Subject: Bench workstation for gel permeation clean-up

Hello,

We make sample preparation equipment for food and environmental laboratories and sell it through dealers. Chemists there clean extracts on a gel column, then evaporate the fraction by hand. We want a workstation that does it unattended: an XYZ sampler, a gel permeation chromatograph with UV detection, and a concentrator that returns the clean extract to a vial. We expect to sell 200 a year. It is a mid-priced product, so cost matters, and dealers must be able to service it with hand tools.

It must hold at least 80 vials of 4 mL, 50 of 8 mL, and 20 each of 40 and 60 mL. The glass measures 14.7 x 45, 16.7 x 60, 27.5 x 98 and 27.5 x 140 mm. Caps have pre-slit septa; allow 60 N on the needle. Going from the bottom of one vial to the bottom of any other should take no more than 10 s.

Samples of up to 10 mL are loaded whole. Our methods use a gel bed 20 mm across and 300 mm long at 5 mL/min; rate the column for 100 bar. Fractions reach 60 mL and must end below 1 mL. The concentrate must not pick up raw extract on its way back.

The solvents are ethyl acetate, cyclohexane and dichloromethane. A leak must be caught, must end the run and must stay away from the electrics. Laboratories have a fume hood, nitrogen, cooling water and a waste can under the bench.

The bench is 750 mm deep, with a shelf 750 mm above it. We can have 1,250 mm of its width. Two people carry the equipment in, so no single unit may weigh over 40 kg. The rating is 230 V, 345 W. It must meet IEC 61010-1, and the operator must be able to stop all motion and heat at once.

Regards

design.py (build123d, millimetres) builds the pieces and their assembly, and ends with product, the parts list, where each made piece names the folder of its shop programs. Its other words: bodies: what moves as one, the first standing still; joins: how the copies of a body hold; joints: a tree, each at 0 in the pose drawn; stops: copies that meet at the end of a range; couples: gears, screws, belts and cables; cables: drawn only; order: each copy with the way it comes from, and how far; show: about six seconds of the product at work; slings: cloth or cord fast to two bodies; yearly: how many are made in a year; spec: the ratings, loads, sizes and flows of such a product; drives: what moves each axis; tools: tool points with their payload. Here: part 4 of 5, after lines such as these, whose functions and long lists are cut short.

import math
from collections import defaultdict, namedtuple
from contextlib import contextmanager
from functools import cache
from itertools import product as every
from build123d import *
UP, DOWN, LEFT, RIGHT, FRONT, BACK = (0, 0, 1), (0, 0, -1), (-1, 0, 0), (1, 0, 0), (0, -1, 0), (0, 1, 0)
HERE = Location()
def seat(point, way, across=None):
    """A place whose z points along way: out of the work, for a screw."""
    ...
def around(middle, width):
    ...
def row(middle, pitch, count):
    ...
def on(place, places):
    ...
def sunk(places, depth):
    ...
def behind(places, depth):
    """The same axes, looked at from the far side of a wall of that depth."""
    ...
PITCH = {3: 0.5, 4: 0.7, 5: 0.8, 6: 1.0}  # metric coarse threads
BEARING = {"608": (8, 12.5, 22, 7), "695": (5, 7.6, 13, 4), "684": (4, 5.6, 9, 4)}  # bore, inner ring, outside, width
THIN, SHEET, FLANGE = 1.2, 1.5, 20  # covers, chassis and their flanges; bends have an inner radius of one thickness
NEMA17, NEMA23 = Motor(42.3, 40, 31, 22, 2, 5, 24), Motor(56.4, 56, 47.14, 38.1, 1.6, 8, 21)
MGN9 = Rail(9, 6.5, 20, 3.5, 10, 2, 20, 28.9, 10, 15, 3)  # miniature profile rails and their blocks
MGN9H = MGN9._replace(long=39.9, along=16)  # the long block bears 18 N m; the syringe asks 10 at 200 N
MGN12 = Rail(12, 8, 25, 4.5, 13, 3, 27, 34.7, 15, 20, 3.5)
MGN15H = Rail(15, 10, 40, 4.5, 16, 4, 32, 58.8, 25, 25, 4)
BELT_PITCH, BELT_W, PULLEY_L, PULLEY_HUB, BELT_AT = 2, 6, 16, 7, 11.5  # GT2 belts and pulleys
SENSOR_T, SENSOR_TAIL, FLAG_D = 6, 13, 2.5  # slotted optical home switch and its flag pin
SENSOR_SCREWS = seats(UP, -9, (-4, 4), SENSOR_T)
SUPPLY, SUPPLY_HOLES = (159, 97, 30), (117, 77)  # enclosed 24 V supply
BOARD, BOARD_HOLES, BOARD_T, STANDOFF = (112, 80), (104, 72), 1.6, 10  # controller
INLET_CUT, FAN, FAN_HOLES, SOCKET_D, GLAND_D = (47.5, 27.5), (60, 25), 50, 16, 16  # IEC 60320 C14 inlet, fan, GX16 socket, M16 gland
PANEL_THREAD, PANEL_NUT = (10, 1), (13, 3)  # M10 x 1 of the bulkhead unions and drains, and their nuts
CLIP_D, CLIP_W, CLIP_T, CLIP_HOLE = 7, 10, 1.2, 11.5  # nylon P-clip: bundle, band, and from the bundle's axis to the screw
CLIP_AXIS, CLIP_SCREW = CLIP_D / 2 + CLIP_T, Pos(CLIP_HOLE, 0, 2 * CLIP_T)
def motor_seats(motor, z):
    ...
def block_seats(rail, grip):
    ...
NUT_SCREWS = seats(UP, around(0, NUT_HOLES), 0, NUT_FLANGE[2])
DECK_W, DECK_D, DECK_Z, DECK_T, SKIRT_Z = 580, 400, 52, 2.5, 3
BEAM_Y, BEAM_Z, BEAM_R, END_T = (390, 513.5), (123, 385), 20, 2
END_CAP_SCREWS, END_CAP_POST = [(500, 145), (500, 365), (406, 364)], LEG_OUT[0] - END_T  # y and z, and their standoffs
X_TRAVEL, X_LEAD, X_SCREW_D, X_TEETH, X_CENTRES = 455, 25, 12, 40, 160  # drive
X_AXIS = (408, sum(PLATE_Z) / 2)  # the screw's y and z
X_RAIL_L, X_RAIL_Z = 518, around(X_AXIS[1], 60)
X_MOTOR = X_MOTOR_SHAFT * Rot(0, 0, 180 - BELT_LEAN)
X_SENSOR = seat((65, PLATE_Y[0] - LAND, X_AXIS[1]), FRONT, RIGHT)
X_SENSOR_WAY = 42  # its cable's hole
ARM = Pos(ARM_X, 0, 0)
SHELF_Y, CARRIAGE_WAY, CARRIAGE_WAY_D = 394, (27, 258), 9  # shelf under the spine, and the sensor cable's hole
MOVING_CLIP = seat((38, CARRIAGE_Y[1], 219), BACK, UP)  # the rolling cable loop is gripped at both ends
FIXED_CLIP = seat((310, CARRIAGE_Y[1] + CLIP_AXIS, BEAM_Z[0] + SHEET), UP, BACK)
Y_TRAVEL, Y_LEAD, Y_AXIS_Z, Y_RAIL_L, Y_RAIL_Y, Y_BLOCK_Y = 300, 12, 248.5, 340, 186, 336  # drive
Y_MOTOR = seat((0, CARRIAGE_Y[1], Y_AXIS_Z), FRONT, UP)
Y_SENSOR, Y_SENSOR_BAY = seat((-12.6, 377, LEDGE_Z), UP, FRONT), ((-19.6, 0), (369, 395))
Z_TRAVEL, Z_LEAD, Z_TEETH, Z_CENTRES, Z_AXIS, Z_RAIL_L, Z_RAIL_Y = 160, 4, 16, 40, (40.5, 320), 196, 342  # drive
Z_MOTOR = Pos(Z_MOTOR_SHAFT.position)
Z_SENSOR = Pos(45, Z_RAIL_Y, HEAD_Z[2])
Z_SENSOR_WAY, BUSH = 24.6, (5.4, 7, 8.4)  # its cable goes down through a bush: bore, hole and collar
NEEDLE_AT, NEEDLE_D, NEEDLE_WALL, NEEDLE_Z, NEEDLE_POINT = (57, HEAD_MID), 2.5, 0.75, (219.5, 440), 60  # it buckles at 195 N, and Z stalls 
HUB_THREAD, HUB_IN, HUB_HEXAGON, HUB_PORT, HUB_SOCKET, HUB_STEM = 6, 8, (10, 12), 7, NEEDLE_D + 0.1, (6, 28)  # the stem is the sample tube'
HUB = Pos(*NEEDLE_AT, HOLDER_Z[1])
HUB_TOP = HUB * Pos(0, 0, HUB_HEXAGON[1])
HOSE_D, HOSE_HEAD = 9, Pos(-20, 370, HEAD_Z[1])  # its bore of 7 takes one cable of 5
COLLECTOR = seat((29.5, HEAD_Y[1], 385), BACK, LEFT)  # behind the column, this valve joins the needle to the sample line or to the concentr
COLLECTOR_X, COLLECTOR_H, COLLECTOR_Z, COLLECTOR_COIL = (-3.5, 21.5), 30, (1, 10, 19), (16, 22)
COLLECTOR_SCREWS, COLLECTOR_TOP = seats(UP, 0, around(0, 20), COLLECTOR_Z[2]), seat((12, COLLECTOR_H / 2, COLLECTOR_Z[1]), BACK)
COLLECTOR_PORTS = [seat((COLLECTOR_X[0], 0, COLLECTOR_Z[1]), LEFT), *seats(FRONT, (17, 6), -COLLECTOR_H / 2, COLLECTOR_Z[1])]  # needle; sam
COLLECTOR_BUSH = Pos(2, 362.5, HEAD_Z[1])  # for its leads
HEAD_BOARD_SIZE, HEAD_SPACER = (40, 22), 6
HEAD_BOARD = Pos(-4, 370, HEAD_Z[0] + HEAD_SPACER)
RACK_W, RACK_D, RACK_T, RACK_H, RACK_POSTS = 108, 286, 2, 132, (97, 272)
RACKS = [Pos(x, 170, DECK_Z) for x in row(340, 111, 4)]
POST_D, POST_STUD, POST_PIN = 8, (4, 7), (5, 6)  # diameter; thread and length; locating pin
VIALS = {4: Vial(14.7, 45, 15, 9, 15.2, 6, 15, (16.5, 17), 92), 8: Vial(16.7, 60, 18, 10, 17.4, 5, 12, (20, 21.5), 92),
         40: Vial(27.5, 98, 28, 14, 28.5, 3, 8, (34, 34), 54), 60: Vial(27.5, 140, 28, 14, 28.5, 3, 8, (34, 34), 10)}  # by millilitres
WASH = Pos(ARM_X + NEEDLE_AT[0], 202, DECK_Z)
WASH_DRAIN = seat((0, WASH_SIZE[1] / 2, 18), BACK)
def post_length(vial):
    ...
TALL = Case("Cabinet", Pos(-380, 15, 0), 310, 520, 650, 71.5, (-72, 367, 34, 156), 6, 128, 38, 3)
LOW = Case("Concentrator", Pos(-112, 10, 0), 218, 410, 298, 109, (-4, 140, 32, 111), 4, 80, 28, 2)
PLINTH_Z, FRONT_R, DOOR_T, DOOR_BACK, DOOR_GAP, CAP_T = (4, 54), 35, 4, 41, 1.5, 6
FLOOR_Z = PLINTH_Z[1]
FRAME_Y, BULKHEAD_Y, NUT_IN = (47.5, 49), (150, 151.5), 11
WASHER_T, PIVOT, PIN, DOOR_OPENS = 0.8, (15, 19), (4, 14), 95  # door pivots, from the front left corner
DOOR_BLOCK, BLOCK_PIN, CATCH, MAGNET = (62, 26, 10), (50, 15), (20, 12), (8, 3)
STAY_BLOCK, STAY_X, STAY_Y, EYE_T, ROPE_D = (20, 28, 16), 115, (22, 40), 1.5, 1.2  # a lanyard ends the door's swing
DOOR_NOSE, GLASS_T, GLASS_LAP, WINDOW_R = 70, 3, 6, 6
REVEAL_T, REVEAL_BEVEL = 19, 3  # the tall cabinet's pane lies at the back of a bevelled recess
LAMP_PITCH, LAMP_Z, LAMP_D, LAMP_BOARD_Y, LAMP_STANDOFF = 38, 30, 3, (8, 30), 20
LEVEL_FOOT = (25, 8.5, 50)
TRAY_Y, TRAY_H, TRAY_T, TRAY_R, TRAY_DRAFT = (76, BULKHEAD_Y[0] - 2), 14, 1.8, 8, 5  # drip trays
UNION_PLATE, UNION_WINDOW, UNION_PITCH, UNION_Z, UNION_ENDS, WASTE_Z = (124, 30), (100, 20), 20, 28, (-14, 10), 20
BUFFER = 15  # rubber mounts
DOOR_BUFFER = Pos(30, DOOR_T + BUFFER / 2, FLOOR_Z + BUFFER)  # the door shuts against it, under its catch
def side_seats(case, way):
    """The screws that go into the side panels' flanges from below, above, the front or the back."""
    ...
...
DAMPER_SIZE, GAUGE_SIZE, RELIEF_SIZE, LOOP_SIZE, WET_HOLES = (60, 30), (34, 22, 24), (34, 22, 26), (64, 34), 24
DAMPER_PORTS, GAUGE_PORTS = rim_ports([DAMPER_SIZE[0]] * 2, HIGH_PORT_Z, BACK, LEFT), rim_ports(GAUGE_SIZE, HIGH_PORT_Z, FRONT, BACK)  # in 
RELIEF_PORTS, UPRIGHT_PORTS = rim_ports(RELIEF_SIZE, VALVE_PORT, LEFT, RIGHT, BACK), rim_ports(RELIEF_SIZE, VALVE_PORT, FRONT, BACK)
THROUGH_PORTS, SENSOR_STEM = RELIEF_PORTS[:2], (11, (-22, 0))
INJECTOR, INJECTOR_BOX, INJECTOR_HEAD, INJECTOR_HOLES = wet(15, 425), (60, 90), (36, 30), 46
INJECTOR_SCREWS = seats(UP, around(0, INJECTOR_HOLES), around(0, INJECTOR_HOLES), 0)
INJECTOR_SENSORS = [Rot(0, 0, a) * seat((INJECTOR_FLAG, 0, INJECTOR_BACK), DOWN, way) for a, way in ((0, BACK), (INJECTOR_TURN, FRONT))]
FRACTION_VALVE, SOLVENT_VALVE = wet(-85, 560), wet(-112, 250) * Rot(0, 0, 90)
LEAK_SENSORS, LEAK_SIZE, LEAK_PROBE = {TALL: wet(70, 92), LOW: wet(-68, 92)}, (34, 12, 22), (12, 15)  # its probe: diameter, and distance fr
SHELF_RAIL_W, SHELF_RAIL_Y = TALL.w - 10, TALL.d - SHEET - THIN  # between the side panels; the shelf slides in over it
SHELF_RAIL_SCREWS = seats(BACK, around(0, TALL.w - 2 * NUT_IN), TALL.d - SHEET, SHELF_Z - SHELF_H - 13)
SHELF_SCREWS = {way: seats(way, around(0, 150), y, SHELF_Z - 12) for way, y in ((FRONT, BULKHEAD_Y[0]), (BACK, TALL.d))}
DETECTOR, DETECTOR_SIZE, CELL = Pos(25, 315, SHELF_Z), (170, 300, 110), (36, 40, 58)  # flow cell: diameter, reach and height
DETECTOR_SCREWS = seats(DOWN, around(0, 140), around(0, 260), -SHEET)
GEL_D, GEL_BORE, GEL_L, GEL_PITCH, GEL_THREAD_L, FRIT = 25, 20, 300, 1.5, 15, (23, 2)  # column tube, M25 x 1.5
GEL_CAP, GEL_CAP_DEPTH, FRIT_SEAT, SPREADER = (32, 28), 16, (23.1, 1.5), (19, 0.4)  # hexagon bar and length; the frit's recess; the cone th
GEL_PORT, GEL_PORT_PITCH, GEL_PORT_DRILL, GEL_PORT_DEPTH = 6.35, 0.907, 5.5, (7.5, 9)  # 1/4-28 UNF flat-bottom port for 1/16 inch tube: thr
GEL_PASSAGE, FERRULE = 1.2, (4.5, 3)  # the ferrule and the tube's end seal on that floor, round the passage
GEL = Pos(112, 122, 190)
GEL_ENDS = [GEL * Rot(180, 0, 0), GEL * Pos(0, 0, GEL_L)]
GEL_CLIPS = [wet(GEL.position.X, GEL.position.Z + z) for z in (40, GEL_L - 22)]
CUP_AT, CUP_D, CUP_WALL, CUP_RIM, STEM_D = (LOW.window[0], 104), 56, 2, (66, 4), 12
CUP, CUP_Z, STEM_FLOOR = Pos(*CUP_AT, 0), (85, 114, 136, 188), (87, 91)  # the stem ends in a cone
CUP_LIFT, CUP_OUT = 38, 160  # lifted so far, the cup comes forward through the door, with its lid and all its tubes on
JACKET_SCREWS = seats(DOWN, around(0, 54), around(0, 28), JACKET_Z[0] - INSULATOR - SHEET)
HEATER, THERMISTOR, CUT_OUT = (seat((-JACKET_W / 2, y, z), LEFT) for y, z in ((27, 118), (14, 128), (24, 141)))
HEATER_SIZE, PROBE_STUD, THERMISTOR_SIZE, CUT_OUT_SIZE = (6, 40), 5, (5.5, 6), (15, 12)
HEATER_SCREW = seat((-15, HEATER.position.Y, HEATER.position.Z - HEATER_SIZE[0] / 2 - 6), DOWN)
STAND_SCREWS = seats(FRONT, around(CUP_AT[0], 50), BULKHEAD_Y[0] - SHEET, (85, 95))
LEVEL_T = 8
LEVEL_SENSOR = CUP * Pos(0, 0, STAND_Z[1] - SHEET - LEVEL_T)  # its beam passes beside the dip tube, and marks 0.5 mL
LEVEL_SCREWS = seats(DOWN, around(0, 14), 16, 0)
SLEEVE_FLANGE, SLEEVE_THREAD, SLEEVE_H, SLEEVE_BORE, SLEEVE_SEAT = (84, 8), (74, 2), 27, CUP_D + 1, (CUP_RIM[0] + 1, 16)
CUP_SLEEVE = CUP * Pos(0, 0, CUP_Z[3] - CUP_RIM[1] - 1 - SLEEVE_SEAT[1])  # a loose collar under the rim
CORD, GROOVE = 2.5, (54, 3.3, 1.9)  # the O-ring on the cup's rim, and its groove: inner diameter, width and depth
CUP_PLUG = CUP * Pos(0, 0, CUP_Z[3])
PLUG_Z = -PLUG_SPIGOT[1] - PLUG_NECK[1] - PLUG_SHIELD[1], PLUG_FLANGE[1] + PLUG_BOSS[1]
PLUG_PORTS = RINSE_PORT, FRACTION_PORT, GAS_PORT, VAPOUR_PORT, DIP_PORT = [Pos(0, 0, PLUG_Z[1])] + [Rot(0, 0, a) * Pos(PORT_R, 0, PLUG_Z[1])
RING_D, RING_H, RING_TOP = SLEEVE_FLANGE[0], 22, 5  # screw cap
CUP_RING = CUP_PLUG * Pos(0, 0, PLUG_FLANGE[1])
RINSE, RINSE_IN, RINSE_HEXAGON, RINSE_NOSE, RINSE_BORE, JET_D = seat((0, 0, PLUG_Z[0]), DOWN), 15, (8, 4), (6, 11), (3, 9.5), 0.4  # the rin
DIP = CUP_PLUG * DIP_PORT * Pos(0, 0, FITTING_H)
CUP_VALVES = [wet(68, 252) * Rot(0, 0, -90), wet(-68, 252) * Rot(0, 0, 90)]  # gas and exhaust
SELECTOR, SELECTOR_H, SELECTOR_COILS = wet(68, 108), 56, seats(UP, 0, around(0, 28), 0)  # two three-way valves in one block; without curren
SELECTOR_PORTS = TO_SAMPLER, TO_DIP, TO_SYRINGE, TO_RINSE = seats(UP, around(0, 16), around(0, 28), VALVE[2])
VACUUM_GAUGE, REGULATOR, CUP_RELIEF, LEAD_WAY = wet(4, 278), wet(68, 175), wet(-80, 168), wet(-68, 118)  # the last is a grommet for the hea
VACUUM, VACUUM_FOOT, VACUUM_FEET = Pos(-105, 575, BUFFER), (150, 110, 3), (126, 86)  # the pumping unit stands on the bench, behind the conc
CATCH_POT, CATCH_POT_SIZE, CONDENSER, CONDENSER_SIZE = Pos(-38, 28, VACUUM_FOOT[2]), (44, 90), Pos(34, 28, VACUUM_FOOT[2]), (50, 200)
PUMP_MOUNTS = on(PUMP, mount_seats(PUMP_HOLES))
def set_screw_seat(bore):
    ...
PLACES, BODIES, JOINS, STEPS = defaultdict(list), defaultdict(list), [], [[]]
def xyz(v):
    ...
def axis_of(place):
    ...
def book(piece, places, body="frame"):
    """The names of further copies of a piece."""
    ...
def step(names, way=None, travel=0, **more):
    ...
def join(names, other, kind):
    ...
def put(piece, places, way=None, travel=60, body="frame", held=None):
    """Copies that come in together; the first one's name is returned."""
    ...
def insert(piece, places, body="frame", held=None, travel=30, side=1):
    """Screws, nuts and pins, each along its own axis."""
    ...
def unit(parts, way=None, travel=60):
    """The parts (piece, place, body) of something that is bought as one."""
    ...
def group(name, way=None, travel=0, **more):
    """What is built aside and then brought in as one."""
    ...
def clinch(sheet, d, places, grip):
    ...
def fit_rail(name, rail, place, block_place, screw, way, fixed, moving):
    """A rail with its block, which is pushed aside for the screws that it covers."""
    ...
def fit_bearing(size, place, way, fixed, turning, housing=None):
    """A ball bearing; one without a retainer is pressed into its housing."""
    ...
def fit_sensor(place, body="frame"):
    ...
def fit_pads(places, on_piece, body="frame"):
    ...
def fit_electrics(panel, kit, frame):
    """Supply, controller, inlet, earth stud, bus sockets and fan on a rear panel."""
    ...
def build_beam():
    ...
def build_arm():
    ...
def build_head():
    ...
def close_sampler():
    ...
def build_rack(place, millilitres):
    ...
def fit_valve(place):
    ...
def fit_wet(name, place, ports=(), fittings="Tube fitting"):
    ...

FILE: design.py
def build_syringe():
    with group("syringe drive", BACK, 100):
        put("Syringe plate", SYRINGE)
        fit_rail("Syringe", (MGN9H, SYRINGE_RAIL_L), SYRINGE * SYRINGE_RAIL, SYRINGE * SYRINGE_BLOCK, "Cap screw M3x8", BACK, "frame", "plunger")
        fit_sensor(SYRINGE * SYRINGE_SENSOR)
        with group("syringe pusher", BACK, 80):
            pusher = put("Syringe pusher", SYRINGE, body="plunger")
            insert("Dowel 2.5x20", sunk([SYRINGE * SYRINGE_FLAG], 11), "plunger", (pusher, "press"))
            put("Syringe nut", SYRINGE * SYRINGE_NUT, UP, 30, "plunger")
            insert("Cap screw M3x10", on(SYRINGE * SYRINGE_NUT, NUT_SCREWS), "plunger")
        insert("Cap screw M3x20", on(SYRINGE, SYRINGE_BLOCK_SCREWS), "plunger")
        with group("syringe motor", UP, 130):
            mount = put("Syringe motor mount", SYRINGE)
            unit([("Syringe motor", SYRINGE * SYRINGE_MOTOR, "frame"), ("Syringe screw", SYRINGE * SYRINGE_MOTOR, "Syringe screw")], UP, 130)
            insert("Cap screw M3x8", on(SYRINGE, SYRINGE_MOTOR_SCREWS))
            fit_pads([SYRINGE * SYRINGE_PADS[1]], mount)
        with group("syringe bearing", DOWN, 20):
            mount = put("Syringe bearing mount", SYRINGE)
            fit_bearing("684", SYRINGE * SYRINGE_BEARING * Pos(0, 0, -BEARING["684"][3]), UP, "frame", "Syringe screw", mount)
            fit_pads([SYRINGE * SYRINGE_PADS[0]], mount)
        insert("Cap screw M4x12", on(SYRINGE, MOUNT_SCREWS[0] + MOUNT_SCREWS[1]))
    insert("Button screw M4x8", on(SYRINGE, DRIVE_SCREWS))
    put("Slot strip", SYRINGE, FRONT, 60, "plunger", ("Syringe pusher-1", "press"))
    with group("syringe", FRONT, 80):
        put("Solenoid valve", SYRINGE * SYRINGE_VALVE)
        insert("Tube fitting", on(SYRINGE * SYRINGE_VALVE, [OPEN, SHUT]))
        unit([("Syringe barrel", SYRINGE * BARREL, "frame"), ("Syringe plunger", SYRINGE * PLUNGER, "plunger")], DOWN, 20)
    insert("Cap screw M3x16", on(SYRINGE * SYRINGE_VALVE, from_behind(VALVE_HOLES, DRIVE_Y[1] - BULKHEAD_Y[0])))
    insert("Cap screw M3x16", on(SYRINGE, PLUNGER_SCREWS), "plunger")


def fill_chromatograph(wall):
    at = TALL.at
    build_syringe()
    fit_valve(at * FRACTION_VALVE)
    fit_valve(at * SOLVENT_VALVE)
    for name, place, ports in (("Pulse damper", DAMPER, DAMPER_PORTS), ("Pressure sensor", GAUGE, GAUGE_PORTS), ("Purge valve", PURGE, GAUGE_PORTS)):
        fit_wet(name, at * place, ports, "Capillary nut")
    fit_wet("Sample loop", at * LOOP)
    fit_wet("Back-pressure valve", at * BACK_PRESSURE, THROUGH_PORTS)
    for place in SYRINGE_RELIEFS:
        fit_wet("Syringe relief valve", at * place, RELIEF_PORTS)
    unit([("Injection valve", at * INJECTOR, "frame"), ("Injection valve rotor", at * INJECTOR, "valve rotor")], BACK)
    for place in on(at * INJECTOR, INJECTOR_SENSORS):
        put("Home sensor", place, axis_of(place * Rot(0, -90, 0)), 20)  # from the side, under the flag's arm
        insert("Button screw M3x10", on(place, SENSOR_SCREWS))
    insert("Button screw M4x8", on(at * INJECTOR, INJECTOR_SCREWS))
    clips = book("Column clip", on(at, GEL_CLIPS))
    step(clips, FRONT, 20)
    insert("Button screw M4x8", behind(on(at, GEL_CLIPS), SHEET))
    with group("gel column", FRONT, 60):
        tube = put("Column tube", at * GEL)
        put("Gel bed", at * GEL, UP, GEL_L + 10)
        insert("Frit", on(at, GEL_ENDS))
        insert("Column cap", on(at, GEL_ENDS))
        insert("Column fitting", sunk(on(at, GEL_ENDS), GEL_CAP_DEPTH - FRIT[1] - GEL_CAP[1]))
    join(clips, tube, "snap")


def fill_concentrator(wall):
    at, cup = LOW.at, LOW.at * CUP
    clinch(wall, 4, on(at, STAND_SCREWS), 2 * SHEET)
    insert("Grommet", [at * LEAD_WAY])
    for place in CUP_VALVES:
        fit_valve(at * place)
    put("Selector valve", at * SELECTOR, FRONT)
    insert("Button screw M3x8", on(at * SELECTOR, from_behind(VALVE_HOLES)))
    insert("Fine fitting", on(at * SELECTOR, [TO_SAMPLER, TO_DIP]))
    insert("Tube fitting", on(at * SELECTOR, [TO_SYRINGE, TO_RINSE]))
    fit_wet("Gas regulator", at * REGULATOR, UPRIGHT_PORTS)
    fit_wet("Cup relief valve", at * CUP_RELIEF, UPRIGHT_PORTS)
    fit_wet("Vacuum sensor", at * VACUUM_GAUGE, THROUGH_PORTS)
    with group("cup stand", FRONT, 100):
        stand = put("Cup stand", cup)
        clinch(stand, 3, on(at * LEVEL_SENSOR, LEVEL_SCREWS), LEVEL_T + SHEET)
        put("Level sensor", at * LEVEL_SENSOR, DOWN, 20)
        insert("Button screw M3x12", on(at * LEVEL_SENSOR, LEVEL_SCREWS))
        insert("Insulating spacer", behind(on(cup, JACKET_SCREWS), SHEET), travel=10)
        with group("heating jacket", UP, 20):
            put("Heating jacket", cup)
            put("Cartridge heater", cup * HEATER * Pos(0, 0, -HEATER_SIZE[1]), LEFT, 50)
            insert("Set screw M3x6", [cup * HEATER_SCREW], travel=10)
            insert("Thermistor", [cup * THERMISTOR])
            insert("Thermal cut-out", [cup * CUT_OUT])
        insert("Button screw M4x12", on(cup, JACKET_SCREWS))
    insert("Button screw M4x8", on(at, STAND_SCREWS))


def fit_cup():
    """It goes in and out by hand, through the door, on the slack of its tubes. Outside, the ring alone parts the glass from the lid; no tube is undone."""
    at, plug = LOW.at, LOW.at * CUP_PLUG
    with group("cup", path=[[0, 0, CUP_LIFT], [0, -CUP_OUT, 0]]):
        put("Glass cup", at * CUP, held=("Heating jacket-1", "rests"))
        put("Cup washer", at * CUP_SLEEVE * Pos(0, 0, SLEEVE_SEAT[1]), DOWN, 110)
        put("Cup sleeve", at * CUP_SLEEVE, DOWN, 120)
        with group("cup plug", UP, 120):
            put("Cup plug", plug)
            put("Cup O-ring", plug * Pos(0, 0, GROOVE[2] / 2), DOWN, 30)
            insert("Rinse needle", [plug * RINSE])
            insert("Plug fitting", on(plug, PLUG_PORTS[:-1]))
            ferrule = put("Needle fitting", plug * DIP_PORT, UP, 20)
            put("Dip tube", at * DIP, DOWN, 60, held=(ferrule, "crimp"))  # the fitting's ferrule bites into it
        put("Cup ring", at * CUP_RING, UP, 50)

def fit_pump():
    at = TALL.at
    insert("Rubber mount", on(at, PUMP_MOUNTS))
    insert("Button screw M4x6", behind(on(at, PUMP_MOUNTS), BUFFER + SHEET))
    unit([("Metering pump", at * PUMP, "frame"), ("Pump rotor", at * PUMP * Pos(0, 0, PUMP_TOP), "pump rotor")], BACK, 420)
    insert("Button screw M4x8", sunk(on(at, PUMP_MOUNTS), -PUMP_FOOT[2]))
    for place, rise in zip(on(at, PUMP_COVERS), (18, -18)):
        with group(f"pump cover {rise}", path=[[0, 4, 0], [0, 0, rise], [270, 0, 0]]):
            clinch(put("Pump cover", place), 3, on(place, PUMP_COVER_SCREWS), 2 * SHEET)
        insert("Button screw M3x6", on(place, PUMP_COVER_SCREWS))


def fit_detector():
    at = TALL.at
    middle = at * Pos(0, SHELF_RAIL_Y, SHELF_RAIL_SCREWS[0].position.Z)
    with group("shelf rail", BACK, 60, turn={"at": xyz(middle.position), "axis": BACK, "angle": 35}):
        clinch(put("Shelf rail", at), 3, on(at, SHELF_RAIL_SCREWS), THIN + SHEET)
    insert("Button screw M3x6", on(at, SHELF_RAIL_SCREWS))
    with group("detector", BACK, 400):
        shelf = put("Detector shelf", at)
        clinch(shelf, 3, on(at, SHELF_SCREWS[FRONT] + SHELF_SCREWS[BACK]), 2 * SHEET)
        put("UV detector", at * DETECTOR, UP)
        insert("Button screw M4x8", on(at * DETECTOR, DETECTOR_SCREWS))
    insert("Button screw M3x6", on(at, SHELF_SCREWS[FRONT]))


def build_front(case, piece, hand, body):
    """A door (0) or the fixed front (1), with its blocks and pins."""
    at, pins = case.at, pin_points(case)[1:] if hand else pin_points(case)[:1]
    put("Nylon washer", [at * Pos(x, y, FLOOR_Z) for x, y in pins], UP, 20)
    with group(piece.lower(), path=[[0, 0, 4.5], [0, -80, 0]]):
        skin = put(piece, at, body=body)
        for k, place in enumerate(door_blocks(case, hand)):
            corner = put("Door block", at * place, BACK, body=body, held=(skin, "glue"))
            z = (door_z(case)[0] + DOOR_BLOCK[2] - PIN[1], door_z(case)[1] - DOOR_BLOCK[2])[k]
            put("Door pin", [at * Pos(x, y, z) for x, y in pins], (DOWN, UP)[k], 20, body, (corner, "press"))
        if not hand:
            window, bed = at * seat((case.window[0], DOOR_T, case.window[1]), BACK, RIGHT), skin
            if case is TALL:
                window, bed = window * Pos(0, 0, REVEAL_T), put("Window reveal", window, BACK, 20, body, (skin, "glue"))
            put(f"{case.name} window", window, BACK, 20, body, (bed, "glue"))
            put("Stay block", at * stay_place(case), BACK, 20, body, (skin, "glue"))
            catch = put("Catch block", at * catch_place(case), BACK, 20, body, (skin, "glue"))
            put("Door magnet", at * catch_place(case) * Pos(0, 0, FRAME_Y[0] - DOOR_T - MAGNET[1]), BACK, 10, body, (catch, "glue"))


def build_case(case):
    at, name, lamps, unions = case.at, case.name, case.at * lamp_board_place(case), case.at * union_plate_place(case)
    floor = put(f"{name} floor", at)
    clinch(floor, 3, on(at, plinth_seats(case)), 2 * SHEET)
    clinch(floor, 6, on(at, foot_seats(case)), SHEET)
    insert("Standoff M3x20", sunk(on(lamps, lamp_board_seats(case)), BOARD_T + LAMP_STANDOFF), held=(floor, "press"), side=-1)
    clinch(floor, 4, [at * stay_place(case) * STAY_EYES[1]], SHEET)
    clinch(floor, 3, on(unions, UNION_PLATE_SCREWS), 2 * SHEET)
    insert("Grommet", on(at, [*floor_ways(case), waste_exit(case)]))
    with group(f"{name.lower()} unions", BACK, 30):
        put("Union plate", unions)
        insert("Bulkhead union", on(unions, UNIONS))
        insert("Panel nut", behind(on(unions, UNIONS), SHEET))
    insert("Button screw M3x6", on(unions, UNION_PLATE_SCREWS))
    insert("Door buffer", [at * DOOR_BUFFER])
    insert("Button screw M4x6", behind([at * DOOR_BUFFER], BUFFER + SHEET))
    insert("Nut M6", on(at, foot_seats(case)))
    insert("Levelling foot", sunk(on(at, foot_seats(case)), LEVEL_FOOT[1] + SHEET - FLOOR_Z), travel=60)
    put(f"{name} lamp board", lamps, DOWN)
    insert("Button screw M3x6", on(lamps, lamp_board_seats(case)))
    plinth = put(f"{name} plinth", at, DOWN)
    insert("Button screw M3x6", on(at, plinth_seats(case)))
    insert("Light pipe", on(at, lamp_seats(case)), held=(plinth, "glue"))
    put(f"{name} drip tray", at, UP, 30)
    insert("Tray drain", [at * tray_drain(case)])
    insert("Panel nut", behind([at * tray_drain(case)], TRAY_T + SHEET))
    with group(f"{name.lower()} bulkhead", UP, 60):
        wall = put(f"{name} bulkhead", at)
        clinch(wall, 3, on(at, bulkhead_seats(case, UP)), THIN + SHEET)
        clinch(wall, 3, on(at, bulkhead_seats(case, DOWN)), 2 * SHEET)
        put(f"{name} drip lip", at, FRONT, 20, held=(wall, "glue"))
        fit_wet("Leak sensor", at * LEAK_SENSORS[case])
        (fill_chromatograph if case is TALL else fill_concentrator)(wall)
    insert("Button screw M3x6", on(at, bulkhead_seats(case, DOWN)))
    if case is TALL:
        fit_pump()
    for place, way in zip(side_places(case), (LEFT, RIGHT)):
        with group(f"{name.lower()} side {way[0]}", way, 40):
            panel = put(f"{name} side", at * place)
            insert("Clinch nut M3", on(at, [nut for nut in side_nuts(case) if nut.position.X * way[0] > 0]), held=(panel, "press"), travel=8)
    insert("Button screw M3x6", on(at, side_seats(case, DOWN)))
    if case is TALL:
        fit_detector()
    with group(f"{name.lower()} frame", UP, case.h):
        clinch(put(f"{name} frame", at), 3, on(at, cap_seats(case)), CAP_T + SHEET)
    insert("Button screw M3x6", on(at, side_seats(case, FRONT)))
    with group(f"{name.lower()} rear", BACK, 80):
        fit_electrics(put(f"{name} rear", at), KITS[case], at)
        if case is LOW:
            insert("Pump socket", [at * PUMP_SOCKET])
            insert("Bus socket nut", behind([at * PUMP_SOCKET], SHEET))
    insert("Button screw M3x6", on(at, side_seats(case, BACK) + SHELF_SCREWS[BACK] * (case is TALL)))
    insert("Bus plug", on(at, KITS[case].sockets), side=-1)
    put(f"{name} top", at, UP, 30)
    insert("Button screw M3x6", on(at, side_seats(case, UP) + bulkhead_seats(case, UP)))
    if case is LOW:
        insert("Pump plug", [at * PUMP_SOCKET], side=-1)
        fit_cup()
    build_front(case, f"{name} door", 0, f"{name.lower()} door")
    put("Door lanyard", at * stay_place(case), UP, 30)
    on_door, on_floor = sunk(on(at * stay_place(case), STAY_EYES), -EYE_T)
    insert("Button screw M4x12", [on_door], f"{name.lower()} door", travel=case.h)
    step(book("Button screw M4x8", on_floor), path=[[0, 0, 45], [0, -20, 0], [0, 0, case.h]])
    if case is TALL:
        build_front(case, "Fixed front", 1, "frame")
    put(f"{name} cap", at, UP, 20)
    insert("Countersunk screw M3x10", on(at, cap_seats(case)))


build_beam()
build_arm()
build_head()
close_sampler()
for rack_place, size in zip(RACKS, VIALS):
    build_rack(rack_place, size)
for module in (LOW, TALL):  # each module is built by itself, then set in the row
    with group(module.name.lower(), LEFT, 100):
        build_case(module)
unit([("Vacuum pump", VACUUM, "frame"), ("Condenser", VACUUM * CONDENSER, "frame")], BACK, 100)

# ================================================================ what each piece is made of, or bought as
PLATE_ALLOY, SHEET_ALLOY, STEEL, INOX = "aluminium 6061-T6", "aluminium 5052-H32", "steel DC01", "stainless steel 316"
BOTH = lambda *words: [f"{case.name} {word}" for case in (TALL, LOW) for word in words]
MADE = {
    (STEEL, "black paint"): ["Base pan", "Baffle", *BOTH("floor", "plinth")],
    (STEEL, "white paint"): ["Beam rear panel", *BOTH("side", "top", "rear", "bulkhead")],
    (STEEL, "dark grey paint"): BOTH("frame"),
    (STEEL, "zinc steel"): ["Detector shelf", "Shelf rail"],
    ("stainless steel 304", "stainless steel"): ["Bearing retainer", "Cup stand", "Pump cover", "Union plate"],
    (SHEET_ALLOY, "white paint"): ["Hood", "Left end cap", "Right end cap", "Column cover"],
    (SHEET_ALLOY, "dark grey paint"): BOTH("cap"),
    (SHEET_ALLOY, "aluminium"): ["Deck", "Rack floor", "Rack plate 90", "Rack plate 60", "Rack plate 24"],
    (PLATE_ALLOY, "black anodised aluminium"): ["Runner", "Left leg", "Right leg", "Beam plate", "X carriage", "Nut block", "Arm spine", "Y carriage"],
    (PLATE_ALLOY, "white paint"): ["Arm sleeve", "Arm cap", "Head bracket", "Z column", "Needle holder"],
    (PLATE_ALLOY, "aluminium"): ["Top plate", "Z slide", "Syringe plate", "Syringe bearing mount", "Syringe motor mount", "Syringe pusher", "Heating jacket",
                                 *(f"{size} rack {kind}" for size in ("Long", "Middle", "Short") for kind in ("leg", "post"))],
    ("PA12", "white paint"): ["Head cap"],
    ("PA12", "black paint"): ["Head cover"],
    ("ABS", "white plastic"): [*BOTH("door"), "Fixed front", "Door block", "Catch block", "Stay block"],
    ("ABS", "grey plastic"): ["Window reveal"],
    ("acetal (POM)", "white plastic"): ["Stripper foot"],
    ("acetal (POM)", "black plastic"): ["Cup sleeve", "Cup ring"],
    ("PP", "white plastic"): BOTH("drip tray"),
    ("PTFE", "white plastic"): ["Wash block", "Cup plug", "Slot strip"],
    (INOX, "stainless steel"): ["Needle hub", "Needle", "Rinse needle", "Dip tube", "Column tube", "Column cap"],
    ("FR4", "green plastic"): ["Controller board", "Head board", *BOTH("lamp board")],
}
PIECES = {name: {"folder": name.lower().replace(" ", "_"), "material": material, "finish": finish} for (material, finish), names in MADE.items() for name in names}


def thread(male, d, places, start, end, pitch=None):
    """Threads along each seat's axis, from start to end below it."""
    return [{"male": male, "d": d, "pitch": pitch or PITCH[d], "from": xyz(a.position), "to": xyz(b.position)} for a, b in zip(sunk(places, start), sunk(places, end))]


def buy(piece, name, material, finish, grams, threads=(), **more):
    PIECES[piece] = {"bought": name, "material": material, "finish": finish, "grams": grams, **({"threads": threads} if threads else {}), **more}


# threads between made pieces
for word, vial in zip(("Long", "Middle", "Short"), (VIALS[4], VIALS[40], VIALS[60])):
    PIECES[f"{word} rack leg"]["threads"] = thread(True, 4, [Pos(0, 0, vial.floor - RACK_T)], -POST_STUD[1], -1.5)
for word, vial in zip(("Short", "Middle", "Long"), (VIALS[4], VIALS[40], VIALS[60])):
    PIECES[f"{word} rack post"]["threads"] = thread(True, 4, [Pos(0, 0, post_length(vial))], -POST_STUD[1], -1.5) + thread(False, 4, [seat((0, 0, 0), DOWN)], 0, 7)
PIECES["Needle hub"]["threads"] = thread(True, HUB_THREAD, [HERE], 2, HUB_IN)
PIECES["Rinse needle"]["threads"] = thread(True, LOW_PORT, [HERE], 2, RINSE_IN)
PIECES["Cup plug"]["threads"] = thread(False, LOW_PORT, [RINSE], 0, PLUG_Z[1] - PLUG_Z[0]) + thread(False, LOW_PORT, PLUG_PORTS[1:], 0, PLASTIC_PORT)
PIECES["Needle holder"]["threads"] = thread(False, HUB_THREAD, [HUB], 0, HUB_IN + 3)
PIECES["Column tube"]["threads"] = thread(True, GEL_D, [seat((0, 0, 0), DOWN), Pos(0, 0, GEL_L)], 0, GEL_THREAD_L, GEL_PITCH)
PIECES["Column cap"]["threads"] = (thread(False, GEL_D, [Pos(0, 0, FRIT[1])], FRIT_SEAT[1] + 4.15, GEL_CAP_DEPTH, GEL_PITCH)
                                   + thread(False, GEL_PORT, [Pos(0, 0, FRIT[1] - GEL_CAP_DEPTH + GEL_CAP[1])], 0, GEL_PORT_DEPTH[0], GEL_PORT_PITCH))
PIECES["Cup sleeve"]["threads"] = thread(True, SLEEVE_THREAD[0], [Pos(0, 0, SLEEVE_H)], 0, SLEEVE_H - SLEEVE_FLANGE[1] - 4.15, SLEEVE_THREAD[1])
PIECES["Cup ring"]["threads"] = thread(False, SLEEVE_THREAD[0], [HERE], 4.15, RING_H - RING_TOP, SLEEVE_THREAD[1])

# standard parts
STANDARD = {"Cap screw": "ISO4762", "Button screw": "ISO7380", "Black screw": "ISO7380", "Countersunk screw": "ISO10642", "Nut": "ISO4032",
            "Dome nut": "DIN1587", "Lock nut": "ISO7040", "Washer": "ISO7089", "Clinch nut": "CLINCH", "Standoff": "STANDOFF", "Dowel": "ISO2338",
            "Set screw": "ISO4026"}
for piece in PLACES:
    kind, _, size = piece.rpartition(" ")
    if kind in STANDARD and piece not in PIECES:
        PIECES[piece] = {"bought": f"{STANDARD[kind]} {size}", "finish": "blackened steel" if kind == "Black screw" else "stainless steel"}
for size, ring_name in every(BEARING, ("inner", "outer")):
    PIECES[f"Bearing {size} {ring_name} ring"] = {"bought": f"BEARING {size}"}
PIECES.update({"Clip stud": {"bought": "STUD M4x12"}, "Earth stud": {"bought": "STUD M4x12"}, "Stop pad": {"bought": "FOOT 8x2"},
               "Nylon washer": {"bought": "NYLON M4"}, "Door magnet": {"bought": "MAGNET 8x3"}, "Cable gland": {"bought": "GLAND M16", "finish": "light grey plastic"}})
buy("Gland nut", "gland lock nut M16 x 1.5", "brass", "nickel", 2.7, thread(False, GLAND_D, [HERE], -3, 0, 1.5))
for length in (HEAD_SPACER, END_CAP_POST):
    buy(f"Hexagon standoff M3x{length:g}", f"hexagon standoff M3 x {length:g}, male and female", "brass", "brass", round(0.21 * length, 1),
        thread(True, 3, [HERE], 0, 5) + thread(False, 3, [HERE], -length, -max(1, length - 7)))
buy("Rubber foot", "rubber foot 20 x 8 with M6 stud", "rubber", "black rubber", 7, thread(True, 6, [HERE], 0, 12))
buy("Levelling foot", "levelling foot 25, M6 x 50", "steel and rubber", "black rubber", 17, thread(True, 6, [HERE], 0, LEVEL_FOOT[2]))
for piece in ("Rubber mount", "Door buffer"):
    buy(piece, "rubber buffer 15 x 15, M4 tapped at both ends", "rubber", "black rubber", 6, thread(False, 4, [HERE, seat((0, 0, -BUFFER), DOWN)], 0, 5.5))
buy("Cable bush", "rubber cable bush for a 7 mm hole", "rubber", "black rubber", 0.2)
buy("Spring washer", "spring lock washer M4, DIN 127 B, 4.1 x 7.6 x 0.9", "spring steel", "zinc steel", 0.2)
buy("Door pin", "grooved pin ISO 8745 4 x 14", "stainless steel 303", "stainless steel", 1.4)
buy("Door lanyard", "wire rope lanyard 1.2 mm, 7 x 7, with two eyes M4, 800 N", "stainless steel wire rope", "stainless steel", 2, flexible=True)
buy("Cable clip", "nylon P-clip 7 mm, 10 wide, M4, black", "PA66", "black plastic", 0.8)
buy("Grommet", "rubber grommet for a 20 mm hole, 20 x 15, 1.5 mm panel", "rubber", "black rubber", 2)

# guides and drives
for name, rail, length, grams in (("X", MGN15H, X_RAIL_L, (549, 92)), ("Y", MGN12, Y_RAIL_L, (221, 34)), ("Z", MGN9, Z_RAIL_L, (74, 16)), ("Syringe", MGN9H, SYRINGE_RAIL_L, (39, 26))):
    title = f"profile rail and carriage miniature {rail.w}, {'long' if rail in (MGN9H, MGN15H) else 'standard'}, lightly preloaded, {length} long"
    buy(f"{name} rail", title, "bearing steel", "blackened steel" if name == "Y" else "ground steel", grams[0])
    buy(f"{name} rail block", title, "bearing steel", "ground steel", grams[1], thread(False, 3, block_seats(rail, 0), 0, rail.deep))
MOTOR_THREADS = thread(False, 3, motor_seats(NEMA17, 0), 0, 4.5)
for name, motor, title, grams in (("X", NEMA23, "NEMA stepper motor 23, 56 x 56, D shaft 8, 1.2 N m, 2 A", (690, 12)), ("Z", NEMA17, "NEMA stepper motor 17, 42 x 40, D shaft 5, 0.42 N m, 1.7 A", (276, 4))):
    buy(f"{name} motor", title, "laminated steel", "black paint", grams[0], MOTOR_THREADS * (motor is NEMA17))
    buy(f"{name} motor shaft", title, "stainless steel 303", "ground steel", grams[1])
for name, title, grams in (("Y", f"lead screw stepper motor 17 x 40, 1.7 A, Tr8 x {Y_LEAD}, PTFE coated, 411 long", 136), ("Syringe", f"lead screw stepper motor 17 x 40, 1.7 A, Tr8 x {SYRINGE_LEAD}, 117 long", 40)):
    buy(f"{name} motor", title, "laminated steel", "black paint", 274, MOTOR_THREADS)
    buy(f"{name} screw", title, "stainless steel 304", "black paint" if name == "Y" else "rolled steel", grams)
    buy(f"{name} nut", title, "brass", "brass", 7)
for part, material, finish, grams in (("screw", "stainless steel 304", "rolled steel", (400, 72)), ("nut", "acetal (POM)", "black plastic", (9, 2))):
    buy(f"X {part}", f"lead screw and nut {X_SCREW_D} x {X_LEAD}, ends machined", material, finish, grams[0])
    buy(f"Z {part}", f"lead screw and nut Tr8 x {Z_LEAD}, ends machined", material, finish, grams[1])
for name, teeth, centres, bore, grams in (("X", X_TEETH, X_CENTRES, NEMA23.shaft, (15, 2.9)), ("Z", Z_TEETH, Z_CENTRES, NEMA17.shaft, (3.5, 0.8))):
    title = f"toothed pulley for GT2 x 6, {teeth} teeth, bore {bore}, one set screw"
    buy(f"{name} pulley", title, "aluminium 6061", "aluminium", grams[0], thread(False, 3, [set_screw_seat(bore)], -5, -0.5))
    buy(f"{name} pulley set screw", title, "steel 45H", "black steel", 0.2, thread(True, 3, [set_screw_seat(bore)], -5, 0))
    buy(f"{name} belt", f"timing belt round-tooth 2 mm, 6 wide, endless, {BELT_PITCH * teeth + 2 * centres} long", "rubber", "black rubber", grams[1], flexible=True)
buy("X spacer", "spacer sleeve 8 x 12 x 4", "steel", "zinc steel", 2)
buy("Z spacer", "spacer sleeve 5 x 7 x 7", "steel", "zinc steel", 1)
buy("Home sensor", "slotted optical sensor 5 V, with lead", "PBT", "black plastic", 3)

# electrics
buy("Power supply", "enclosed power supply 230 V to 24 V, 150 W, with terminal cover", "aluminium", "aluminium", 480, thread(False, 3, SUPPLY_SCREWS, SHEET, SHEET + 4))
buy("Mains inlet", "mains inlet module C14 with two-pole switch and fuse T3.15 A, 250 V, snap-in", "PA6", "black plastic", 28)  # its tabs take fully insulated receptacles
buy("Ring terminal", "ring terminal M4, for the earth wire", "copper", "tin", 1)
for name, pins in (("Bus", 5), ("Pump", 2)):
    buy(f"{name} socket", f"GX aviation connector, 16 mm panel socket, {pins} pins", "zinc", "chrome", 10, thread(True, SOCKET_D, [HERE], 0, 11.5, 1))
    buy(f"{name} plug", f"GX aviation connector, 16 mm cable plug, {pins} pins", "zinc", "chrome", 18, thread(False, SOCKET_D, [HERE], 5.5, 11.5, 1))
buy("Bus socket nut", "panel nut M16 x 1", "brass", "chrome", 2, thread(False, SOCKET_D, [HERE], -3, 0, 1))
buy("Stop station", "emergency stop station with latching mushroom button (normally closed) and reset button (normally open), 24 V 3 A, with two M4 inserts in one side", "PC", "yellow plastic", 260,
    thread(False, 4, STOP_SCREWS, 0, 8))
buy("Stepper driver", "DRV8825 stepper driver carrier with heat sink, 2.2 A in forced air", "FR4", "black plastic", 4)
buy("Fan", "fan 60 x 25, 24 V 2 W", "PBT", "black plastic", 55, thread(False, 4, FAN_SCREWS, SHEET, SHEET + 10))
buy("Light pipe", "panel light pipe 3 x 5", "PC", "#30c070 plastic", 0.1)

# wet parts
def port_threads(ports, d=LOW_PORT, pitch=None):
    return thread(False, d, ports, 0, PORT_DEPTH, pitch)


WET_THREADS, VALVE_THREADS = thread(False, 4, from_behind(WET_HOLES, 0), 0, 8), thread(False, 3, from_behind(VALVE_HOLES, 0), 0, 8)
buy("Solenoid valve", "three-way isolation solenoid valve 24 V 4 W, PTFE, M6 ports", "PTFE", "white plastic", 130, VALVE_THREADS + port_threads(VALVE_PORTS))
buy("Selector valve", "manifold of two three-way isolation solenoid valves 24 V 4 W, PTFE, M6 ports", "PTFE", "white plastic", 230, VALVE_THREADS + port_threads(SELECTOR_PORTS))
buy("Collection valve", "miniature three-way isolation solenoid valve 24 V 2 W, PTFE, M6 ports", "PTFE", "white plastic", 50, port_threads(COLLECTOR_PORTS))
for piece, d, reach, title in (("Tube fitting", 6, 6, "compression fitting M6 for 1/8 inch tube"), ("Long fitting", HUB_THREAD, 6, "long compression fitting M6 for 1/8 inch tube"),
                               ("Plug fitting", 6, 12, "compression fitting M6 x 12 for 1/8 inch tube, bored through"), ("Fine fitting", 6, 6, "compression fitting M6 for 1/16 inch tube"),
                               ("Needle fitting", 6, 12, "union M6 x 12 for 1/16 inch tube"), ("Drain fitting", 5, 10, "hose barb M5 x 10")):
    buy(piece, f"{title}, with sealing ring", "PEEK", "#c8b48c plastic", 1, thread(True, d, [HERE], 0, reach))
buy("Column fitting", "flat-bottom nut 1/4-28 UNF with flangeless PEEK ferrule and steel lock ring, for 1/16 inch tube, 170 bar", INOX, "stainless steel", 4,
    thread(True, GEL_PORT, [HERE], -4, GEL_PORT_DEPTH[1] - FERRULE[1], GEL_PORT_PITCH))
buy("Capillary nut", "male nut 10-32 UNF with ferrule, for 1/16 inch tube, 400 bar", INOX, "stainless steel", 3, thread(True, HIGH_PORT, [HERE], 0, 6, HIGH_PITCH))
buy("Bulkhead union", "bulkhead union M10 x 1 for 1/8 inch tube, with both nuts", "PEEK", "#c8b48c plastic", 3, thread(True, PANEL_THREAD[0], [HERE], 0, 9, PANEL_THREAD[1]))
buy("Tray drain", "tank outlet M10 x 1 with hose barb and sealing washer", "PVDF", "white plastic", 1.5, thread(True, PANEL_THREAD[0], [HERE], 0, 8, PANEL_THREAD[1]))
buy("Panel nut", "panel nut M10 x 1", "stainless steel 303", "stainless steel", 1.6, thread(False, PANEL_THREAD[0], [HERE], -PANEL_NUT[1], 0, PANEL_THREAD[1]))
buy("Syringe relief valve", "flow-through relief valve, PTFE, opens at 2 bar", "PTFE", "white plastic", 55, WET_THREADS + port_threads(RELIEF_PORTS))
buy("Back-pressure valve", "back-pressure valve, PTFE, holds 2.8 bar at 0.1 to 10 mL/min", "PTFE", "white plastic", 55, WET_THREADS + port_threads(THROUGH_PORTS))
buy("Vacuum sensor", "flow-through absolute pressure sensor 0 to 2 bar, ceramic, 5 V", INOX, "stainless steel", 140, WET_THREADS + port_threads(THROUGH_PORTS))
buy("Cup relief valve", "relief valve for vapour, PTFE, opens at 0.5 bar", "PTFE", "white plastic", 55, WET_THREADS + port_threads(UPRIGHT_PORTS))
buy("Gas regulator", "miniature pressure regulator, 10 bar in, 0.3 bar out, with flow restrictor", "aluminium", "aluminium", 70, WET_THREADS + port_threads(UPRIGHT_PORTS))
buy("Leak sensor", "optical leak sensor 5 V, with bracket", "PFA", "black plastic", 20, WET_THREADS)
buy("Syringe barrel", "pump syringe 10 mL, 60 mm stroke, M6", "glass", "clear", 24, thread(True, 6, [HERE], -6, 0))
buy("Syringe plunger", "pump syringe 10 mL, 60 mm stroke, M6", "stainless steel 316", "stainless steel", 22, thread(False, 3, [HERE], -5.5, 0))
for piece, grams in (("Metering pump", 3300), ("Pump rotor", 25)):
    buy(piece, "two-plunger metering pump 10 mL/min, 100 bar, with stepper motor 24 V 1.5 A and cam", INOX, "stainless steel", grams)
buy("Pulse damper", "diaphragm pulse damper, 100 bar", INOX, "stainless steel", 520, WET_THREADS + port_threads(DAMPER_PORTS, HIGH_PORT, HIGH_PITCH))
buy("Pressure sensor", "flow-through pressure sensor 100 bar, 5 V", INOX, "stainless steel", 140, WET_THREADS + port_threads(GAUGE_PORTS, HIGH_PORT, HIGH_PITCH))
buy("Purge valve", "purge valve, 100 bar", INOX, "stainless steel", 150, WET_THREADS + port_threads(GAUGE_PORTS, HIGH_PORT, HIGH_PITCH))
buy("Sample loop", "sample loop 11 mL, 1/8 inch tube of 2 mm bore, in two layers on its spool", INOX, "stainless steel", 230, WET_THREADS)
buy("Injection valve", "six-port injection valve with stepper actuator 24 V 1.5 A", "aluminium", "black paint", 850,
    thread(False, 4, INJECTOR_SCREWS, SHEET, SHEET + 8) + thread(False, 3, [at for place in INJECTOR_SENSORS for at in on(place, SENSOR_SCREWS)], SENSOR_T, SENSOR_T + 6))
buy("Injection valve rotor", "six-port injection valve with stepper actuator 24 V 1.5 A", INOX, "stainless steel", 8)
buy("UV detector", "UV detector module 190 to 400 nm, with deuterium lamp, flow cell and RS-485 port, 24 V 60 W", "steel", "grey paint", 3200, thread(False, 4, DETECTOR_SCREWS, SHEET, SHEET + 8))
buy("Column clip", "snap-in pipe clip 25, with brass insert M4", "PP", "grey plastic", 6, thread(False, 4, [seat((0, 0, 0), DOWN)], 0, 8))
buy("Gel bed", "styrene-divinylbenzene gel, 200 to 400 mesh", "PS", "white plastic", 95)
buy("Frit", "sintered frit 23 x 2 on a support mesh, in a PEEK sealing ring", INOX, "stainless steel", 4)
buy("Glass cup", "evaporation cup 125 mL with measuring stem", "glass", "clear", 70)
buy("Cup washer", f"PTFE washer {SLEEVE_BORE} x {CUP_RIM[0]} x 1", "PTFE", "white plastic", 1.9)
buy("Cup O-ring", "O-ring 53 x 2.5, FFKM", "rubber FFKM", "black rubber", 1.7)  # stretched onto the groove's inner wall, where it stays
buy("Cartridge heater", "cartridge heater 6 x 40, 24 V 50 W, sealed, with PTFE leads", "stainless steel 304", "stainless steel", 7)
buy("Thermistor", "screw-in thermistor 10k, M3, sealed, with PTFE leads", "brass", "brass", 2, thread(True, 3, [HERE], 0, PROBE_STUD))
buy("Thermal cut-out", "bimetal thermal cut-out 90 C, 24 V 5 A, normally closed, M4 stud, hermetically sealed, with PTFE leads", "stainless steel 304", "stainless steel", 8, thread(True, 4, [HERE], 0, PROBE_STUD))
buy("Insulating spacer", "spacer sleeve 4.3 x 8 x 4, PEEK", "PEEK", "#c8b48c plastic", 0.2)
buy("Level sensor", f"optical level sensor 5 V, for {STEM_D} mm tube, sealed, with PTFE lead", "PBT", "black plastic", 8)
for piece, material, finish, grams in (("Vacuum pump", "aluminium", "grey paint", 1150), ("Condenser", "glass", "clear", 260)):
    buy(piece, "chemistry vacuum pumping unit 24 V 25 W: catch pot (trap) on the intake, PTFE diaphragm pump, water-cooled condenser with drain", material, finish, grams)
for case in (TALL, LOW):
    buy(f"{case.name} drip lip", "self-adhesive sealing lip 8 x 9, FKM, cut to length", "rubber FKM", "black rubber", round(0.03 * case.w))
for case, grams in ((TALL, 58), (LOW, 40)):
    buy(f"{case.name} window", f"tinted glass, {GLASS_T} thick, cut to size", "glass", "#1e2024 plastic", grams)
for size, colour, grams in ((4, "#2a4a9a plastic", 4.5), (8, "black plastic", 8), (40, "white plastic", 22), (60, "white plastic", 31)):
    title = f"screw-neck vial {size} mL with septum cap"
    buy(f"Vial {size} mL", title, "glass", "clear", grams, prop=True)
    buy(f"Vial cap {size} mL", title, "PP", colour, 0.7 if size < 40 else 2.5, prop=True)


# ================================================================ cables and tubes
CABLES = []
POWER_LEAD, SIGNAL_LEAD, WIRE, BUS_LEAD, HEAD_LEAD = (4, "black rubber"), (3, "grey plastic"), 2, (4, "grey plastic"), (5, "black rubber")
TUBE, FINE_TUBE, CAPILLARY, DRAIN = (TUBE_D, "clear"), (CAPILLARY_D, "clear"), (CAPILLARY_D, "stainless steel"), (6, "clear")
# The liquid lines have bores of 1: the sample line holds 2.5 mL, the loop 11, the syringe 10. Gas, vapour and waste lines have 2.4.
# A sample over 7 mL takes two strokes; the first draws only clean eluent out of the loop, and returns it to the rinsing solvent's bottle.
# The concentrate has fine tubes of its own: 0.1 mL from the cup to the selector, and 0.4 mL from there to the valve on the head.
BEND = 3.4  # radius, in diameters
HOSE_RISE, HOSE_FALL, HOSE_OUT = ((38, 383, 517), (0.3, 0.15, 0.94)), ((338, 553, 490), (0.33, 0.17, -0.93)), 57  # the ends of its arch


def laid(d, stops, frame=HERE, body="frame"):
    """Points and headings along straight runs with rounded corners; a seat at either end is left along its axis."""
    stub = lambda at: [at.position, (at * Pos(0, 0, (BEND + 0.6) * d)).position] if isinstance(at, Location) else [Vector(at)]
    corners = [(frame * Pos(p)).position for p in stub(stops[0]) + [Vector(p) for p in stops[1:-1]] + stub(stops[-1])[::-1]]
    ways = [(b - a).normalized() for a, b in zip(corners, corners[1:])]
    points = [(corners[0], ways[0])]
    for corner, before, after in zip(corners[1:], ways, ways[1:]):
        cut = BEND * d * math.tan(math.radians(before.get_angle(after)) / 2)
        points += [(corner - before * cut, before), (corner + after * cut, after)] * (cut > 0.3)
    return [[body, xyz(p), xyz(way)] for p, way in points + [(corners[-1], ways[-1])]]


def cable(kind, *stretches):
    CABLES.append({"d": kind[0], "finish": kind[1], "through": [point for stretch in stretches for point in stretch]})


def run(kind, *stops, frame=HERE, body="frame"):
    cable(kind, laid(kind[0], stops, frame, body))


def port(kit, kind, k=0):
    return kit.board * Pos(*BOARD_PORTS[kind][k], STANDOFF - SHEET + BOARD_T)


def ahead(at, distance):
    return (at * Pos(0, 0, distance)).position


def motor_socket(place, motor):
    return place * seat((0, 7 - motor.side / 2, 4 - motor.length), FRONT)


def sensor_tail(place):
    return place * seat((-SENSOR_TAIL, 0, SENSOR_T / 2), LEFT)


def tip(place, fitting_seat):
    return place * fitting_seat * Pos(0, 0, FITTING_H)


def wire_panel(kit, frame):
    """Mains, earth, 24 V, bus and fan."""
    terminals, strip = row(0, -9.5, 7), SUPPLY[0] / 2 - 3
    for k, colour in enumerate(("brown", "green", "blue")):
        tab, end = kit.inlet * seat((-12, 7 - 7 * k, 25), RIGHT), kit.supply * seat((strip, terminals[(0, 2, 1)[k]], 13), RIGHT)
        x = max(tab.position.X, end.position.X) + 16 - 3 * k
        run((WIRE, f"{colour} plastic"), tab.position, (x, *tuple(tab.position)[1:]), (x, tab.position.Y, end.position.Z + 24), (x, *tuple(end.position)[1:]), end.position, frame=frame)
    run((WIRE, "green plastic"), kit.earth * seat((16, 0, 2), RIGHT), ahead(kit.earth * Pos(24, 0), 25), (kit.inlet * Pos(-16, 0, 25)).position, frame=frame)
    for k, colour in enumerate(("black", "red")):
        start, end = kit.supply * Pos(strip - 6, terminals[4 + k], 20), port(kit, "power") * Pos(2 - 4 * k, 0)
        run((WIRE, f"{colour} plastic"), start.position, ahead(start, 14), ahead(end, 24), end.position, frame=frame)
    for k, socket in enumerate(kit.sockets):
        run(BUS_LEAD, socket * Pos(0, 0, 7.5), port(kit, "bus", k), frame=frame)
    for place in kit.fans:
        run(POWER_LEAD, place * Pos(-24, -24, FAN[1]), ahead(port(kit, "output", 6), 26), port(kit, "output", 6).position, frame=frame)

def wire_sampler():
    kit, duct = BEAM_KIT, BEAM_Y[1] - 28  # the free depth between baffle and rear panel
    wire_panel(kit, HERE)
    socket = motor_socket(X_MOTOR, NEMA23)
    run(POWER_LEAD, port(kit, "motor", 0), (290, duct, 372), (296, duct, 140), (330, 462, 140), (470, 462, 132), socket)
    run(SIGNAL_LEAD, sensor_tail(X_SENSOR), (X_SENSOR_WAY - 2, duct - 8, X_AXIS[1]), (80, duct - 8, 292), (145, duct - 8, 292), port(kit, "sensor", 3))
    # the loop that rolls along the beam's floor as X moves
    (middle, y, low), (x, _, high), (way, level_z) = (FIXED_CLIP * Pos(0, 0, CLIP_AXIS)).position, MOVING_CLIP.position, CARRIAGE_WAY
    socket = motor_socket(Y_MOTOR, NEMA17)
    for kind, start, out, onward in ((POWER_LEAD, port(kit, "motor", 1), -1.5, [(57, y, high - 1.5), (57, socket.position.Y, Y_AXIS_Z), socket]),
                                     (SIGNAL_LEAD, port(kit, "sensor", 2), 2, [(53.5, y, high + 2), (53.5, y + 12, level_z), (way, y + 12, level_z), (way, 410, level_z),
                                                                               (Y_SENSOR.position.X, 410, level_z), sensor_tail(Y_SENSOR)])):
        drop = middle + 40 + 2 * out
        fixed = laid(kind[0], [start, (277 - 2 * out, duct, 260), (277 - 2 * out, duct, low - out), (drop, 462, low - out), (drop, y, low - out), (middle - CLIP_W / 2, y, low - out)])
        cable(kind, fixed, laid(kind[0], [(x - CLIP_W / 2, y, high + out), *onward], ARM, "arm"))
    # the hose, and the one cable of nine cores that it carries
    gland, fall = ARM * HOSE_HEAD, ahead(HOSE_BEAM, HOSE_OUT) + Vector(0, 0, 70)
    arch = [["head", xyz(ahead(gland, 80)), UP], ["head", *HOSE_RISE], ["frame", *HOSE_FALL]]
    cable((HOSE_D, "#b9b9c0 plastic"), [["head", xyz(gland.position), UP], *arch], laid(HOSE_D, [fall, ahead(HOSE_BEAM, HOSE_OUT), HOSE_BEAM.position]))
    fork = HOSE_BEAM * Rot(180, 0, 0) * Pos(0, 0, 16)  # its cores part here for three plugs
    run(HEAD_LEAD, ahead(HOSE_BEAM, -8), fork.position)
    run(POWER_LEAD, fork, port(kit, "motor", 2))
    run(SIGNAL_LEAD, fork, (190, duct + 4, 270), port(kit, "sensor", 1))
    run(SIGNAL_LEAD, fork, (200, duct + 4, 256), port(kit, "output", 0))
    board = {name: HEAD_BOARD * Pos(x, y, BOARD_T) for name, (x, y) in HEAD_PORTS.items()}
    under = HOSE_HEAD * Rot(180, 0, 0) * Pos(0, 0, 8)
    head = dict(frame=ARM, body="head")
    run(HEAD_LEAD, under.position, ahead(under, 8), ahead(board["hose"], 8), board["hose"].position, **head)
    run(POWER_LEAD, Z_MOTOR * seat((0, 3.5 - NEMA17.side / 2, 8 - NEMA17.length), DOWN), (7.5, 335, 350), (7.5, 335, 285.6), board["motor"], **head)
    run((WIRE, "grey plastic"), sensor_tail(Z_SENSOR), (Z_SENSOR_WAY, Z_RAIL_Y, 340), (8, Z_RAIL_Y, 320), (0, Z_RAIL_Y, 278), board["sensor"], **head)
    lead = COLLECTOR * COLLECTOR_TOP * Pos(0, 0, COLLECTOR_COIL[1] / 2)
    (x, y, z), bush = lead.position, COLLECTOR_BUSH.position
    for colour, aside in zip(("red", "black"), around(0, WIRE)):
        run((WIRE, f"{colour} plastic"), (x - COLLECTOR_COIL[0] / 2, y + aside, z), (bush.X, y + aside, z), (bush.X, bush.Y - 2 + aside, 360),
            (bush.X, bush.Y + aside, 325), (bush.X, bush.Y + aside, 295), board["valve"] * Pos(aside, 0), **head)
    drain = tip(WASH, WASH_DRAIN)
    run(DRAIN, drain, (drain.position.X, 330, DECK_Z + 3.5), (drain.position.X, 430, DECK_Z + 3.5), (drain.position.X, 500, 3), (drain.position.X, 560, 3))
    stem, (x, y, z), (needle, *lines) = HUB_TOP * Pos(0, 0, HUB_STEM[1]), HOSE_HEAD.position, [tip(COLLECTOR, at) for at in COLLECTOR_PORTS]
    cable(TUBE, laid(TUBE[0], [ahead(stem, -HUB_STEM[1]), ahead(stem, 6)], ARM, "needle"),
          laid(TUBE[0], [(NEEDLE_AT[0], y + 6, 450), (NEEDLE_AT[0], y + 6, 425), needle], **head))
    *inside, out = [(LOW.at * Pos(point)).position for point in through_floor(LOW, 1, 76)]
    ends = ([(40, 645, UNION_Z), (-290, 645, UNION_Z), union(TALL, "sample", True)],
            [(330, 540, 14), (10, 530, 14), (-2, 466, 14), out, *inside[::-1], LOW.at * tip(SELECTOR, TO_SAMPLER)])
    for kind, start, offset, end in zip((TUBE, FINE_TUBE), lines, (TUBE_D / 2, TUBE_D + CAPILLARY_D / 2), ends):
        beside, low = Vector(0, HOSE_D / 2 + offset + 0.2), start.position.Z - 11 - offset * 2
        cable(kind, laid(kind[0], [start.position, (*tuple(start.position)[:2], low), (x, y + beside.Y, low), (x, y + beside.Y, z + 60)], **head),
              [[body, xyz(Vector(point) + beside), way] for body, point, way in arch], laid(kind[0], [fall + beside, (fall.X, fall.Y + beside.Y, 60), *end]))


LINES = {TALL: ("rinsing solvent", "eluent", "sample", "fraction", "syringe"), LOW: ("syringe", "fraction", "vent", "vapour", "nitrogen")}  # the unions, from the left


def union(case, line, outside=False):
    """A union's end inside the plinth, in the case's frame, or its outer end."""
    place = union_plate_place(case) * UNIONS[LINES[case].index(line)]
    return case.at * place * Pos(0, 0, UNION_ENDS[1]) if outside else place * seat((0, 0, UNION_ENDS[0]), DOWN)


def through_floor(case, line, z):
    """A tube's way from the height z down through the floor's grommet, to its union, or, for line 0 to 3, out at the back."""
    k = LINES[case].index(line) if line in LINES[case] else 5 + line
    dx, dy = (4.8 * (k > 0) * part((k - 1) * math.tau / 8) for part in (math.cos, math.sin))
    x, y, _ = floor_ways(case)[0].position + Vector(dx, dy)
    if k < 5:
        end = union(case, line)
        return [(x, y, z), (x, y, UNION_Z), (end.position.X, case.d - 110, UNION_Z), end]
    low = WASTE_Z + dy
    return [(x, y, z), (x, y, low), (x, case.d + 40, low)]


def wire_tray(case, k):
    """The tray's drain, which falls to the waste can under the bench, and the leak sensor, which stops pump, syringe and heater."""
    x, y, z = ahead(tray_drain(case), -15)
    run(DRAIN, (x, y, z), (x, y, WASTE_Z), (x, case.d + 40, WASTE_Z), frame=case.at)
    stem = LEAK_SENSORS[case] * seat((0, 0, -8), DOWN)
    run(SIGNAL_LEAD, port(KITS[case], "sensor", k), (stem.position.X, 300, 190), stem, frame=case.at)


def lamp_cable(case):
    (x, y, _), kit = floor_ways(case)[1].position, KITS[case]
    run(SIGNAL_LEAD, port(kit, "lamps"), (x + 4, case.d - 60, 170), (x - 4, y, 170), (x - 4, y, 20), lamp_board_place(case) * Pos(*lamp_port(case), BOARD_T), frame=case.at)


def coil(valve):
    return valve * seat((0, 0, -VALVE_COIL[1]), DOWN)


def sensor_plug(gauge):
    return gauge * seat((0, 0, SENSOR_STEM[1][0]), DOWN)
